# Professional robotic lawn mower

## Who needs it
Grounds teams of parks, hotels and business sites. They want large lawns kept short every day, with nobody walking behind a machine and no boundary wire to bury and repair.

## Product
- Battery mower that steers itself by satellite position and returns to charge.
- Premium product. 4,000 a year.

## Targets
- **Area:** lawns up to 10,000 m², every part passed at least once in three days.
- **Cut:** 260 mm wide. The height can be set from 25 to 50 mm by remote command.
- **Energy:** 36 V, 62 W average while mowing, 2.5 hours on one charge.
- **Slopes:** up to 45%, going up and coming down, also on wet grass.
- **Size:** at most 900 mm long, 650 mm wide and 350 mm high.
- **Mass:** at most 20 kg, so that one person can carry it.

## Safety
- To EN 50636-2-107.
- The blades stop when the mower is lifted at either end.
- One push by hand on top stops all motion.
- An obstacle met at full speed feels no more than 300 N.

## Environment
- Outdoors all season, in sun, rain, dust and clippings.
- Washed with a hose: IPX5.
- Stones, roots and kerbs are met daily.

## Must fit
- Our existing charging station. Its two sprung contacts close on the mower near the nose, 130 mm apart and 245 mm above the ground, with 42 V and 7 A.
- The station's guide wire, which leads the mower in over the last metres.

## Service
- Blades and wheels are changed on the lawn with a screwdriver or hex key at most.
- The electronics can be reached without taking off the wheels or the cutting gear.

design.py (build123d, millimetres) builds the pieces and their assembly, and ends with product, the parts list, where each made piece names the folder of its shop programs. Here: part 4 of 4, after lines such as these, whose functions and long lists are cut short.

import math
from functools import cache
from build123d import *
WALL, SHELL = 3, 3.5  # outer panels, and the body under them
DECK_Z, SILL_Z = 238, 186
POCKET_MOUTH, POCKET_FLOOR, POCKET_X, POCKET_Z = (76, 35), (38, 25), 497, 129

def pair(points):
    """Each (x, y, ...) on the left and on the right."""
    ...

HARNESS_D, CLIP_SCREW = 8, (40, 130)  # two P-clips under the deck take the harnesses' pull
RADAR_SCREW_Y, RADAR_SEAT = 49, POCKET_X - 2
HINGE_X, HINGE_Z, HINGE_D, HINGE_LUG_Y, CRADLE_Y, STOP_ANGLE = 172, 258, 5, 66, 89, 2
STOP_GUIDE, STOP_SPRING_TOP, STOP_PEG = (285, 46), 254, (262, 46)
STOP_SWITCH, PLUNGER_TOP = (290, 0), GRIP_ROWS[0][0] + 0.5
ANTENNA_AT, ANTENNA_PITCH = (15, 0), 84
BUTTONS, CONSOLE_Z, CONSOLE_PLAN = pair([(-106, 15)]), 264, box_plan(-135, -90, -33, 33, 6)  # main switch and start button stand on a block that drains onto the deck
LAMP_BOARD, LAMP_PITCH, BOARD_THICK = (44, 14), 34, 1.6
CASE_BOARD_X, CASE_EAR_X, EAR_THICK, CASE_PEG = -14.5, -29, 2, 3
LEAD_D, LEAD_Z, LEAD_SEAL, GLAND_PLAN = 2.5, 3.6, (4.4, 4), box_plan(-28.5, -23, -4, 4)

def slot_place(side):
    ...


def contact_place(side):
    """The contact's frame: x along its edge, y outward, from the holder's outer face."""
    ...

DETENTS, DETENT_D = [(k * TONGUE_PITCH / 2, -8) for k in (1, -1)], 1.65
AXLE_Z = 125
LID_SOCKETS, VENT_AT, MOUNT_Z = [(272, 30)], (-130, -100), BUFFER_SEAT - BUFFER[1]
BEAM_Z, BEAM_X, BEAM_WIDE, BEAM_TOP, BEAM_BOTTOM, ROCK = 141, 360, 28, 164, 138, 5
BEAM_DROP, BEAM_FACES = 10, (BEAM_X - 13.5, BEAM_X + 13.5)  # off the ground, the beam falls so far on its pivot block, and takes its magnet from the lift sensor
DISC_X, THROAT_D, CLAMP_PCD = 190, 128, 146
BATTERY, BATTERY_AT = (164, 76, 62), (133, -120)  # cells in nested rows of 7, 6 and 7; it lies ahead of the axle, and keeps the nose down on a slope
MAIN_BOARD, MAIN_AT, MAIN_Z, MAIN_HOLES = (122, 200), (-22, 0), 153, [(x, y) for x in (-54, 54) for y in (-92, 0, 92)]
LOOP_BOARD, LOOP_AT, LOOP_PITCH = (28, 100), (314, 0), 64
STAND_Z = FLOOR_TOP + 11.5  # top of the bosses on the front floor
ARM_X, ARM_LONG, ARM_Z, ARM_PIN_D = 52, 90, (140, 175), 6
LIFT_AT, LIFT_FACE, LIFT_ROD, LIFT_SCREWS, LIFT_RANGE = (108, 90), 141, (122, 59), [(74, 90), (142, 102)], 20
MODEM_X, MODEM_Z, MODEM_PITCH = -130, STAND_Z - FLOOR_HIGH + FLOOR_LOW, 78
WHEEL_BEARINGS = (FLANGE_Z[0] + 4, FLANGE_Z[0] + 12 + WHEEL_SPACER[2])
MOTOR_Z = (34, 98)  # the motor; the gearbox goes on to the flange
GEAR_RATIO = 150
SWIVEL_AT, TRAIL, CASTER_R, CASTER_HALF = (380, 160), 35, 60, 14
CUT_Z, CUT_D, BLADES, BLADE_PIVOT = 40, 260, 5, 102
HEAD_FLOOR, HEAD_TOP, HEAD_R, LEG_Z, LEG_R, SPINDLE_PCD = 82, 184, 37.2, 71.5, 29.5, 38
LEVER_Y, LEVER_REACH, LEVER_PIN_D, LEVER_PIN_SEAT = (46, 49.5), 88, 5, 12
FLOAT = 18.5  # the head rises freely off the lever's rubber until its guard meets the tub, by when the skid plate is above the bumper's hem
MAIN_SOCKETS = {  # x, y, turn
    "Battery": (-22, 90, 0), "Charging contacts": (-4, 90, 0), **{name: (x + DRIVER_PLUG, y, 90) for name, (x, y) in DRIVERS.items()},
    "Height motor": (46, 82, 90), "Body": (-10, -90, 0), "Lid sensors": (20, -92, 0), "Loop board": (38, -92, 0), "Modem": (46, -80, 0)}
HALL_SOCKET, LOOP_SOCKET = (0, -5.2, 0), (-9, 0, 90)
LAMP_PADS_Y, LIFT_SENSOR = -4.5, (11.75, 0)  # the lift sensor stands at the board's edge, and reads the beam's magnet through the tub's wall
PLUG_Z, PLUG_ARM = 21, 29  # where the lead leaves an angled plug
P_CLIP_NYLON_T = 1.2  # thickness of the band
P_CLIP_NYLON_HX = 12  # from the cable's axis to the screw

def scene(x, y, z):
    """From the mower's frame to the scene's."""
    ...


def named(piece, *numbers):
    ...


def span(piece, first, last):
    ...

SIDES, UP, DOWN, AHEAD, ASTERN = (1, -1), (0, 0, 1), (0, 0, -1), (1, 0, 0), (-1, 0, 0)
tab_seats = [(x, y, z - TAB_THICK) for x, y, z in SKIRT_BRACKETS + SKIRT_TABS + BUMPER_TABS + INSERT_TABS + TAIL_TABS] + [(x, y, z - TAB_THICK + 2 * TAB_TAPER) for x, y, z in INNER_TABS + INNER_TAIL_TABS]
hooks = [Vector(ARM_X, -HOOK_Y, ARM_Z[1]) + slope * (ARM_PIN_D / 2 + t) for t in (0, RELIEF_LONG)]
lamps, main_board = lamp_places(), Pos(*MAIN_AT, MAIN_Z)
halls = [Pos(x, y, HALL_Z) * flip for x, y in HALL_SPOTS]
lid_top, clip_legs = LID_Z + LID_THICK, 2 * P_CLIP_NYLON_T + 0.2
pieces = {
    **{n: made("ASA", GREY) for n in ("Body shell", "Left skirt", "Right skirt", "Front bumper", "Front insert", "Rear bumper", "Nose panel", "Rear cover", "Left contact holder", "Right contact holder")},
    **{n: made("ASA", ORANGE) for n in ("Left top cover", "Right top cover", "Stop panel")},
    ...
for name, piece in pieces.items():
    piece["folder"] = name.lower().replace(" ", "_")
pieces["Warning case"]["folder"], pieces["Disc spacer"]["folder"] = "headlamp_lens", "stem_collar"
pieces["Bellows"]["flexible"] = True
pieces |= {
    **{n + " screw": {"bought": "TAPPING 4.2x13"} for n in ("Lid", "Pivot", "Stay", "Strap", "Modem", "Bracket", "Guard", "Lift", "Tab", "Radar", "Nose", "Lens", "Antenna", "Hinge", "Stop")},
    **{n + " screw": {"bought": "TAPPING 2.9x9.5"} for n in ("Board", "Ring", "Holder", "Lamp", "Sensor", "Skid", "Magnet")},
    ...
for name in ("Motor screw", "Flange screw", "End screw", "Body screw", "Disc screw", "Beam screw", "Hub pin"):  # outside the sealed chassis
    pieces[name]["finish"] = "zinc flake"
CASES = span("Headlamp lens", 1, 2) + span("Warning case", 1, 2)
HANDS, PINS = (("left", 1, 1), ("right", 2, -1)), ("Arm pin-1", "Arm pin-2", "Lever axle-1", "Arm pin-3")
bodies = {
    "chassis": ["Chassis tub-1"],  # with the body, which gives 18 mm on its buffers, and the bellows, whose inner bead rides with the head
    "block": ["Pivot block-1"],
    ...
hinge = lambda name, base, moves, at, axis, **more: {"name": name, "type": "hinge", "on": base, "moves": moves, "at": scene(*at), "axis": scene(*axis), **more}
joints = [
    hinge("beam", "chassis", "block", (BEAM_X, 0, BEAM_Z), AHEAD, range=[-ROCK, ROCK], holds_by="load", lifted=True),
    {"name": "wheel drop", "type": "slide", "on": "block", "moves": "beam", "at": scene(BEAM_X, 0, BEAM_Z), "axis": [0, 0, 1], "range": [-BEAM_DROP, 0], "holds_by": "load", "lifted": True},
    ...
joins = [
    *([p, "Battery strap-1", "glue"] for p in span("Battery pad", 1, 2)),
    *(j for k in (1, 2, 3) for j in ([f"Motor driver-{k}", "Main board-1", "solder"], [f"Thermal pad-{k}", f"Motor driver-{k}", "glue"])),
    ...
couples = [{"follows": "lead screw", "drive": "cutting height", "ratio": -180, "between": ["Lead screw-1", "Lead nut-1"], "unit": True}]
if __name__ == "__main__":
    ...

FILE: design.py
    drives = [
        {"joint": "disc", "by": ["Cutting motor-1", "Cutting motor rotor-1"], "rated": 0.15, "peak": 0.45, "speed": 15000},
        {"joint": "cutting height", "by": ["Height motor-1", "Lead screw-1"], "rated": 100, "peak": 120, "speed": 3},
    ]
    for hand, k, s in HANDS:
        two = (2 * k - 1, 2 * k)
        bodies |= {
            f"{hand} wheel": [f"{n}-{k}" for n in ("Wheel shaft", "Wheel spacer", "Wheel circlip", "Wheel hub", "Wheel rim", "Tyre", "Wheel cover", "Hand nut", "Hand nut insert")] + named("Wheel bearing inner", *two),
            f"{hand} rotor": [f"Wheel motor rotor-{k}"],
            f"{hand} stem": [f"Caster stem-{k}", *named("Stem collar", *two), *named("Bearing spacer", *two), *named("Bearing inner", *two, 2 * k + 3, 2 * k + 4), *named("End washer", *two), *named("End screw", *two)],
            f"{hand} caster": [f"Caster hub-{k}", f"Caster tyre-{k}", *named("Bearing outer", 2 * k + 3, 2 * k + 4)],
        }
        joints += [
            hinge(f"{hand} wheel", "chassis", f"{hand} wheel", (0, s * WHEEL_BEARINGS[1], AXLE_Z), (0, 1, 0)),
            hinge(f"{hand} rotor", "chassis", f"{hand} rotor", (0, s * MOTOR_Z[1], AXLE_Z), (0, 1, 0)),
            hinge(f"{hand} swivel", "beam", f"{hand} stem", (SWIVEL_AT[0], s * SWIVEL_AT[1], BEAM_Z), UP),
            hinge(f"{hand} caster", f"{hand} stem", f"{hand} caster", (SWIVEL_AT[0] - TRAIL, s * SWIVEL_AT[1], CASTER_R), (0, 1, 0)),
        ]
        joins += [
            *([p, f"Motor flange-{k}", "press"] for p in [f"Wheel seal-{k}", *named("Wheel bearing outer", *two)]), *([p, f"Wheel shaft-{k}", "glue"] for p in named("Wheel bearing inner", *two)),
            [f"Wheel circlip-{k}", f"Wheel shaft-{k}", "snap"], [f"Wheel hub-{k}", f"Wheel rim-{k}", "press"], [f"Tyre-{k}", f"Wheel rim-{k}", "overmould"], [f"Caster tyre-{k}", f"Caster hub-{k}", "overmould"],
            *([c, f"Caster stem-{k}", "weld"] for c in named("Stem collar", *two)), *([p, f"Caster hub-{k}", "press"] for p in named("Bearing outer", 2 * k + 3, 2 * k + 4)),
        ]
        couples.append({"follows": f"{hand} rotor", "drive": f"{hand} wheel", "ratio": GEAR_RATIO, "between": [f"Wheel motor rotor-{k}", f"Wheel shaft-{k}"], "unit": True})
        drives.append({"joint": f"{hand} wheel", "by": [f"Wheel motor-{k}", f"Wheel motor rotor-{k}"], "rated": 6, "peak": 15, "speed": 229})  # the controller's limit, 0.5 m/s

    def put(copies, way=None, travel=30, **more):
        step = {"put": [copies] if isinstance(copies, str) else copies, **more}
        return {**step, "from": scene(*way), "travel": travel} if way else step

    def along(copies, *moves):
        return put(copies, path=[scene(*m) for m in moves])

    def group(name, *steps):
        return {"group": name, "steps": list(steps)}

    def bearing(n, kind="Bearing"):
        return [f"{kind} inner-{n}", f"{kind} outer-{n}"]

    LEFT, RIGHT = (0, 1, 0), (0, -1, 0)
    order = [put("Chassis tub-1")]
    for hand, k, s in HANDS:
        out, back, four = (0, s, 0), (0, -s, 0), (4 * k - 3, 4 * k)
        order += [
            along(f"Backing ring-{k}", (0, -0.7 * s, 0), (0, 0, 110)),
            group(f"{hand} drive", put(f"Motor flange-{k}"), put(bearing(2 * k, "Wheel bearing"), back, 45), put(f"Wheel spacer-{k}", back, 40), put(bearing(2 * k - 1, "Wheel bearing"), back),
                  put([f"{n}-{k}" for n in ("Gearbox", "Wheel shaft", "Wheel motor", "Wheel motor rotor")], back, 100), put(span("Gearbox screw", *four), back),
                  put(f"Wheel circlip-{k}", out, 60), put(f"Wheel seal-{k}", out, 60), put(f"Flange O-ring-{k}", back, 175)),
            put(f"@{hand} drive", out, 170), put(span("Flange seal", *four), out), put(span("Flange screw", *four), out),
        ]
    order += [
        group("pivot", put("Pivot bracket-1"), put("Pivot pin-1", ASTERN, 40)), put("@pivot", DOWN, 70), put(span("Pivot screw", 1, 4), DOWN),
        put("Arm bracket-1", UP, 90), put(span("Bracket screw", 1, 4), UP, 90),
        group("head", put("Motor housing-1"), put("Spindle seal-1", DOWN), put(["Cutting motor-1", "Cutting motor rotor-1"], UP, 130), put(span("Screw seal", 1, 4), DOWN), put(span("Motor screw", 1, 4), DOWN),
              put("Bellows-1", DOWN, 60), group("hub", put("Disc hub-1"), put(span("Drive pin", 1, 2), DOWN)), put("@hub", DOWN), put("Hub pin-1", LEFT, 20)),
        put("@head", UP, 150), put("Clamp ring-1", UP, 100), put(span("Ring screw", 1, 8), UP),
    ]

    def pinned(k):
        """A pin has one clip on before it goes in, as its head."""
        return [group(f"pin {k}", put(PINS[k - 1]), put(f"E-clip-{2 * k}", UP, 12)), put(f"@pin {k}", RIGHT, 90), put(f"E-clip-{2 * k - 1}", UP, 12)]

    order += [
        put("Parallel arm-1", UP, 70), *pinned(1), *pinned(2), put("Parallel arm-2", UP, 70),
        group("lever", put("Height lever-1"), put("Stop rubber-1", RIGHT), put("Lever axle-1", RIGHT, 30), put("E-clip-9", UP, 12)), along("@lever", (0, 80, 0), (0, 0, 60)), put(named("E-clip", 5, 6), UP, 12),
        *pinned(4), put("Relief spring-1", RIGHT, 15),
        group("carriage", put("Height carriage-1"), put("Lever pin-1", RIGHT), put("Home magnet-1", UP), put("Magnet screw-1", UP)),
        group("lift", put("Lift frame-1"), put("Guide rod-1", UP), put(["Height motor-1", "Lead screw-1"], DOWN, 90), put(span("Stepper screw", 1, 4), UP), put("Lead nut-1", UP, 50),
              put("@carriage", UP, 70), put(span("Nut screw", 1, 4), UP)),
        along("@lift", (0, 14, 0), (0, 0, 120)), put(span("Lift screw", 1, 2), UP),
        put("Modem-1", UP, 110), put(span("Modem screw", 1, 2), UP), put("Loop board-1", UP, 80), put(span("Board screw", 7, 8), UP),
        put("Battery-1", UP, 110), group("strap", put("Battery strap-1"), put(span("Battery pad", 1, 2), DOWN)), put("@strap", UP, 60), put(span("Strap screw", 1, 2), UP),
        group("board", put("Main board-1"), *(put(span(n, 1, last), UP) for n, last in (("Motor driver", 3), ("Thermal pad", 3), ("Sink spacer", 4), ("Heat sink", 1))), put(span("Sink screw", 1, 4), DOWN)),
        put("@board", UP, 40), put(span("Board screw", 1, 6), UP), put("Rim seal-1", UP, 60),
        group("lid", put("Chassis lid-1"), put(span("Tower insert", 1, 4), UP), put(span("Hall board", 1, 3), DOWN, 60), put(span("Sensor screw", 1, 6), DOWN),
              *(put([f"{n} socket-1", f"{n} plug-1"], UP) for n in ("Charge", "Body")), put(span("Socket nut", 1, 2), DOWN),
              put("Vent membrane-1", UP), put("Vent nut-1", DOWN), *(put([f"Buffer {n}-{k}" for n in ("foot", "rubber", "top")], UP) for k in range(1, 5))),
        put("@lid", UP, 70), put(span("Lid screw", 1, 14), UP),
    ]
    beam_steps = [put("Front beam-1"), put("Lift magnet-1", ASTERN)]
    for hand, k, s in HANDS:
        order += [
            group(f"{hand} caster", put(f"Caster hub-{k}"), put(f"Caster tyre-{k}", in_place="poured"), put(bearing(2 * k + 3), LEFT), put(f"Bearing spacer-{2 * k}", RIGHT), put(bearing(2 * k + 4), RIGHT)),
            group(f"{hand} stem", put(f"Caster stem-{k}"), put(f"Stem collar-{2 * k - 1}", UP), put(f"Stem collar-{2 * k}", RIGHT, 35), put(f"@{hand} caster", RIGHT, 35),
                  put(f"End washer-{2 * k}", RIGHT), put(f"End screw-{2 * k}", RIGHT)),
        ]
        beam_steps += [put(bearing(2 * k - 1), DOWN), put(f"Bearing spacer-{2 * k - 1}", UP), put(bearing(2 * k), UP), put(f"@{hand} stem", DOWN, 35), put(f"End washer-{2 * k - 1}", UP), put(f"End screw-{2 * k - 1}", UP)]
    order += [put("Pivot block-1", AHEAD), group("beam", *beam_steps), put("@beam", AHEAD, 50), put("Beam washer-1", AHEAD), put("Beam screw-1", AHEAD)]
    for hand, k, s in HANDS:
        out, back = (0, s, 0), (0, -s, 0)
        order += [
            group(f"{hand} wheel", put(f"Wheel rim-{k}"), put(f"Tyre-{k}", in_place="poured"), put(f"Wheel hub-{k}", back)), put(f"@{hand} wheel", out, 55), put(f"Wheel cover-{k}", out),
            group(f"{hand} nut", put(f"Hand nut-{k}"), put(f"Hand nut insert-{k}", back)), put(f"@{hand} nut", out),
        ]
    order += [
        put("Disc guard-1", DOWN, 45), put(span("Guard screw", 1, 4), DOWN),
        group("disc", put("Cutting disc-1"), put(span("Blade insert", 1, 5), DOWN), put(span("Blade", 1, 5), DOWN), put(span("Blade screw", 1, 5), DOWN)), put("@disc", DOWN), put("Disc washer-1", DOWN), put("Disc spacer-1", DOWN),
        group("skid", put("Skid hub-1"), put(bearing(9), DOWN), put("Skid plate-1", DOWN), put(span("Skid screw", 1, 3), DOWN)), put("@skid", DOWN),
        put("End washer-5", DOWN), put("Disc screw-1", DOWN),
        group("left contact", put("Left contact holder-1"), put("Charging contact-1", tuple(Plane(contact_place(1)).y_dir), 15)),
        group("right contact", put("Right contact holder-1"), put("Charging contact-2", tuple(Plane(contact_place(-1)).y_dir), 15)),
        group("nose", put("Nose panel-1"), put("@left contact", LEFT, 40), put("@right contact", RIGHT, 40), put(span("Holder screw", 1, 4), DOWN)),
        group("bumper", put("Front bumper-1"), put("Bumper strip-1", AHEAD), put("Bumper stay-1", ASTERN, 130), put(span("Stay screw", 1, 2), ASTERN)),
        group("insert", put("Front insert-1"), put("Radar-1", ASTERN), put(span("Radar screw", 1, 2), ASTERN)),
        group("stop", put("Stop panel-1"), put("Grip pad-1", UP), put("Hinge rod-1", LEFT, 180)),
        *(group(f"lamp {k}", put(case), put(f"Lamp board-{k}", UP), put(f"Lead seal-{k}", tuple(-Plane(at).x_dir), 10), put(f"Lamp cap-{k}", UP)) for k, (case, at) in enumerate(zip(CASES, lamps), 1)),
        group("body", put("Body shell-1"), put(span("Grommet", 1, 10), UP), put(span("Bump magnet", 1, 2), DOWN), put(["Left support pad-1", "Right support pad-1"], UP),
              *(put(f"@lamp {k}", tuple(Plane(slot_place(s)).x_dir), 45) for _, k, s in HANDS), put(span("Lamp screw", 1, 4), DOWN),
              put("@lamp 3", UP, 50), put("@lamp 4", UP, 50), put(span("Lamp screw", 5, 8), UP), put(["Left warning lens-1", "Right warning lens-1"], UP, 50), put(span("Lens screw", 1, 4), DOWN),
              put(span("P-clip", 1, 2), DOWN), put(span("Clip washer", 1, 2), DOWN), put(span("Clip screw", 1, 2), DOWN),
              put("Satellite antenna-1", UP, 50), put(span("Antenna screw", 1, 2), UP), put(["Main switch-1", "Start button-1"], UP), put(span("Switch nut", 1, 2), DOWN),
              put(["Stop switch-1", "Stop plunger-1"], UP), put("Stop switch nut-1", DOWN), put(span("Stop spring", 1, 2), UP), put("@stop", UP, 50), put(span("Hinge washer", 1, 2), UP), put(span("Hinge screw", 1, 2), UP),
              put(span("Stop washer", 1, 2), DOWN), put(span("Stop screw", 1, 2), DOWN),
              put("Left skirt-1", LEFT, 110), put("Right skirt-1", RIGHT, 110), put("@bumper", AHEAD, 120), put(span("Stay screw", 3, 6), DOWN), put("@insert", AHEAD, 80), put("Rear bumper-1", ASTERN, 120),
              put(span("Tab screw", 1, 2 * len(tab_seats)), DOWN), put("@nose", UP, 80), put(span("Nose screw", 1, 4), DOWN)),
        put("@body", UP, 260), put(span("Body washer", 1, 4), UP, 70), put(span("Body screw", 1, 4), UP, 70),
        put(["Left top cover-1", "Right top cover-1"], UP, 60), put("Rear cover-1", UP, 50),
    ]

    def lead(d, *corners):
        """A cable that runs straight between its corners and bends round them at three diameters; a corner may name its body first."""
        stops = [(p[0], Vector(p[1:])) if isinstance(p, tuple) and isinstance(p[0], str) else ("chassis", Vector(p)) for p in corners]
        ways = [(b[1] - a[1]).normalized() for a, b in zip(stops, stops[1:])]
        through = [(*stops[0], ways[0])]
        for (body, p), come, go in zip(stops[1:], ways, ways[1:]):
            back = max(3.1 * d * math.tan(math.radians(come.get_angle(go) / 2)), d)
            through += [(body, p - come * back, come), (body, p + go * back, go)]
        return {"d": d, "finish": "black rubber", "through": [[body, scene(*p), scene(*way)] for body, p, way in [*through, (*stops[-1], ways[-1])]]}

    def socket(name, z):
        """A lead's last two corners: from the height z down into its socket on the main board."""
        x, y, _ = MAIN_SOCKETS[name]
        return (MAIN_AT[0] + x, y, z), (MAIN_AT[0] + x, y, MAIN_Z + BOARD_THICK + 1)

    def from_hall(at):
        return [(at * Pos(HALL_SOCKET[0], HALL_SOCKET[1] - out, BOARD_THICK + 1.4)).position for out in (0, 14)]

    def from_lid(s):
        x, y = LID_SOCKETS[0]
        return (x, s * y, lid_top - 15), (x, s * y, 138)

    def from_plug(s):
        """A harness from its plug through its clip to its fork, with the slack that lets the body float, and be raised to unplug it."""
        (x, y), clip_y, clip_z = LID_SOCKETS[0], CLIP_SCREW[1] + P_CLIP_NYLON_HX, DECK_Z - SHELL - P_CLIP_NYLON_T - HARNESS_D / 2
        corners = [(x, y + PLUG_ARM, lid_top + PLUG_Z), (x, 78, lid_top + PLUG_Z), (190, 121, 188), (-25, 117, 186.5), (-29, clip_y + 5, clip_z), (12, clip_y, clip_z), (62, clip_y, clip_z), (95, *FORK[1:]), FORK]
        return [(u, s * v, z) for u, v, z in corners]

    def branch(s, *corners):
        return [(u, s * v, z) for u, v, z in (FORK, (FORK[0] + 20, *FORK[1:]), *corners)]

    def to_lamp(at):
        return [(at * Pos(x, 0, LEAD_Z)).position for x in (GLAND_PLAN[0][0] - 8.3, CASE_BOARD_X + LAMP_PADS_Y)]

    def to_contact(s):
        return [(contact_place(s) * Pos(DETENTS[1][0], y)).position for y in (-48, -11)]

    FORK, HALL_FORK, FRONT_FORK, DECK_FORK, TAIL_FORK = (120, 140, 220), (196, -50, 216), (372, -70, 186), (206, -106, 248), (-128, -36, 206)
    UNDER_SILL = [(200, 108, 220), (276, 72, 214), (292, 70, 189)]

    # Rails: battery 36 V, 10 A fuse. The charging contacts feed it 42 V, 7 A through an ideal diode and a switch that the controller opens for a cold, hot or full pack.
    #   The main switch has a 2 A fuse of its own, and feeds a 12 V 3 A converter (1.9 A drawn), and that one a 3.3 V 2 A converter. The 12 V that leaves the chassis has a 0.75 A fuse.
    # The drives' 36 V and the 12 V of the height drive and the wheel brakes come through transistors that are on only while one contact of the stop switch is shut and the controller gives RUN.
    #   The switch's other contact tells the controller, which stays stopped until Start is pressed. The drivers stay awake, and brake by shorting the windings.
    # Wheel motors (1.4 A, 3 A peak) and cutting motor (1.4 A, 4 A peak): a timer, a DRV8432 under the heat sink (7 A, limited to 3.4 and 4.1 A), a shunt and a Micro-Fit plug (5 A) each;
    #   eight cores: three phases of 0.5 mm2, and the Hall sensors that serve as encoders. A wheel motor has two more for its brake (12 V, 0.25 A), which a low-side switch opens.
    # Height motor (12 V, 0.4 A): a DRV8870 for each coil, four cores. Battery and charge leads: 1.5 mm2, VH plugs (10 A).
    # Three Hall boards (three cores each, five in their common lead) and the loop board with the lift sensor (five): 3.3 V, to the controller's inputs.
    # Modem, satellite antenna and radar (12 V, 4.5 W in all): serial ports. Lamps (12 V): low-side switches. Start button: an input and its LED.
    # All that sits on the body shares one harness of 16 cores of 0.25 mm2 through the right plug; the charging pair goes through the left one.
    # The lid's three leads run from its front to the board, so that it can be raised 180 mm to plug them in.
    # Each cable is drawn as one sheath for all its cores, without its plug on the board and its ties
    cables = [
        lead(7, (BATTERY_AT[0] - BATTERY[0] / 2, -142, 156), (-94, -142, 156), (-94, -4, 162), (-46, 10, 172), (-42, 34, 208), *socket("Battery", 208)),
        *(lead(6.5, (21, s * 72, AXLE_Z), (54, s * 72, AXLE_Z), (54, s * 72, 200), *socket(f"{hand.capitalize()} wheel", 200)) for hand, _, s in HANDS),
        lead(6.5, ("head", DISC_X, 0, HEAD_FLOOR + 61), ("head", DISC_X, 0, 166), ("head", DISC_X, -72, 166), (122, -66, 132), (78, -56, 205), *socket("Cutting motor", 205)),
        lead(3.5, (LIFT_AT[0] - 21.15, 103, 118), (58, 103, 118), (50, 86, 150), (50, 86, 190), *socket("Height motor", 190)),
        lead(2.5, *from_hall(halls[0]), HALL_FORK),
        lead(2.5, *from_hall(halls[1]), (60, -48, 217), HALL_FORK),
        lead(2.5, *from_hall(halls[2]), (66, 89, 218), (66, -45, 219), HALL_FORK),
        lead(4, HALL_FORK, (226, -50, 216), (232, -52, 172), (222, -102, 172), (36, -102, 172), (26, -100, 196), *socket("Lid sensors", 196)),
        lead(3.5, *((LOOP_AT[0] + LOOP_SOCKET[0], 0, z) for z in (STAND_Z + BOARD_THICK + 1, 144)), (294, -72, 140), (250, -118, 150), (220, -150, 172), (16, -150, 172), *socket("Loop board", 175)),
        lead(3, *((MODEM_X, -20, z) for z in (MODEM_Z + 18, 172)), (-50, -78, 172), *socket("Modem", 178)),
        lead(6, *from_lid(1), (205, 130, 138), (72, 128, 160), (40, 104, 164), (22, 98, 205), *socket("Charging contacts", 205)),
        lead(HARNESS_D, *from_lid(-1), (222, -62, 138), (205, -70, 192), (160, -92, 202), (72, -94, 208), *socket("Body", 208)),
        *(lead(HARNESS_D, *from_plug(s)) for s in SIDES),
        *(lead(3.5, *branch(1, *((x, y + 2 * s, z) for x, y, z in UNDER_SILL), (330, 44 + 3 * s, 187), (365, 3 * s, 187), (372, 3 * s, 222)), *to_contact(s)) for s in SIDES),
        lead(3.5, *branch(-1, (200, 104, 224), (270, 66, 220), (294, 56, 192), (STOP_SWITCH[0], 0, 190)), (*STOP_SWITCH, DECK_Z - 22)),
        lead(4.5, *branch(-1, *UNDER_SILL), FRONT_FORK),
        lead(3, FRONT_FORK, (388, -70, 185), (398, 0, 181), (464, 0, 179), (464, 0, POCKET_Z + 5), (RADAR_SEAT - 18, 0, POCKET_Z + 5)),
        *(lead(LEAD_D, FRONT_FORK, (384, -70, 185), *corners, (at * Pos(GLAND_PLAN[0][0] - 8.3, -30 * s, LEAD_Z)).position, *to_lamp(at))
          for at, s, corners in zip(lamps, SIDES, ([(392, 70, 182)], []))),
        lead(3.5, *branch(-1, (206, 124, 220), (206, 124, DECK_FORK[2])), DECK_FORK),
        lead(LEAD_D, DECK_FORK, (206, -90, 248), (194, -60, 246), (194, 104, 246), *to_lamp(lamps[2])),
        lead(LEAD_D, DECK_FORK, (206, -97, 248), (180, -100, 247.6), *to_lamp(lamps[3])),
        lead(3, DECK_FORK, (206, -72, 246), (140, -50, 244), (90, 0, DECK_Z + 16), (ANTENNA_AT[0] + 36, 0, DECK_Z + 16)),
        lead(4, *branch(-1, (140, 152, 192), (-70, 150, 196), (-128, 90, 206)), TAIL_FORK),
        *(lead(3, TAIL_FORK, (-128, -28, 206), (x, y, 214), (x, y, CONSOLE_Z - long)) for (x, y), long in zip(BUTTONS, (24, 20))),
    ]

    LOW, HIGH = ({"cutting height": s * LIFT_RANGE, "float": 0} for s in (-1, 1))
    product = {
        "name": "Professional robotic lawn mower, 36 V, 260 mm cut",
        "yearly": 4000,
        "pieces": pieces,
        "bodies": bodies,
        "joins": joins,
        "joints": joints,
        "stops": [
            *({"joint": "beam", "at": s * ROCK, "between": ["Front beam-1", "Chassis tub-1"]} for s in SIDES),
            *({"joint": "wheel drop", "at": z, "between": ["Front beam-1", "Pivot block-1"]} for z in (0, -BEAM_DROP)),
            {"joint": "cutting height", "at": -LIFT_RANGE, "between": ["Height carriage-1", "Lift frame-1"]},
            {"joint": "cutting height", "at": LIFT_RANGE, "between": ["Height carriage-1", "Chassis lid-1"]},
            {"joint": "float", "at": 0, "between": ["Arm pin-3", "Stop rubber-1"]},
            {"joint": "float", "at": FLOAT, "between": ["Disc guard-1", "Chassis tub-1"]},
            {"joint": "stop", "at": 0, "between": ["Stop washer-1", "Body shell-1"]},
            {"joint": "stop", "at": STOP_ANGLE, "between": ["Stop panel-1", "Body shell-1"]},
        ],
        "loops": [
            {"type": "slot", "between": ["lever", "carriage"], "at": scene(ARM_X + LEVER_REACH, sum(LEVER_Y) / 2, ARM_Z[1]), "axis": scene(0, 1, 0), "along": scene(*AHEAD)},
            {"between": ["lower arm", "head"], "at": scene(ARM_X + ARM_LONG, 0, ARM_Z[0]), "axis": scene(0, 1, 0)},
        ],
        "couples": couples,
        "followers": [{"joint": "stop switch", "between": ["Stop plunger-1", "Stop panel-1"], "toward": -1}],
        "bends": [["Bellows-1", "Motor housing-1"], ["Bellows-1", "Disc guard-1"]],
        "springs": [
            {"copy": "Relief spring-1", "from": ["lever", scene(*hooks[0])], "to": ["lower arm", scene(*hooks[1])]},
            *({"copy": f"Stop spring-{k + 1}", "from": ["chassis", scene(x, y, DECK_Z)], "to": ["stop panel", scene(x, y, STOP_SPRING_TOP)]} for k, (x, y) in enumerate(pair([STOP_GUIDE]))),
        ],
        "drives": drives,
        "rolls": {"along": scene(*AHEAD), "wheels": [[f"{hand} {wheel}", f"{tyre}-{k}"] for hand, k, _ in HANDS for wheel, tyre in (("wheel", "Tyre"), ("caster", "Caster tyre"))]},
        "tools": [{"on": "Cutting disc-1", "at": scene(DISC_X, 0, CUT_Z), "payload_kg": 0}],
        "cables": cables,
        "order": order,
        "show": [
            {"move": {**LOW, "disc": 720}, "seconds": 1},
            {"light": True, "move": {**LOW, "float": FLOAT, "roll": 400, "disc": 2520}, "seconds": 1.6, "steady": True},
            {"move": {**LOW, "roll": 600, "disc": 3600}, "seconds": 0.8, "steady": True},
            {"move": {**HIGH, "disc": 5040, "left swivel": 180, "right swivel": 180}, "seconds": 1},
            {"move": {**HIGH, "roll": 200, "disc": 7200}, "seconds": 1.5, "steady": True},
            {"move": {**HIGH, "stop": STOP_ANGLE}, "seconds": 0.4},
        ],
        "spec": {"size": [590, 780, 310], "grams": 17460, "volts": 36, "watts": 62, "ip": 45, "run_hours": 2.5},
    }
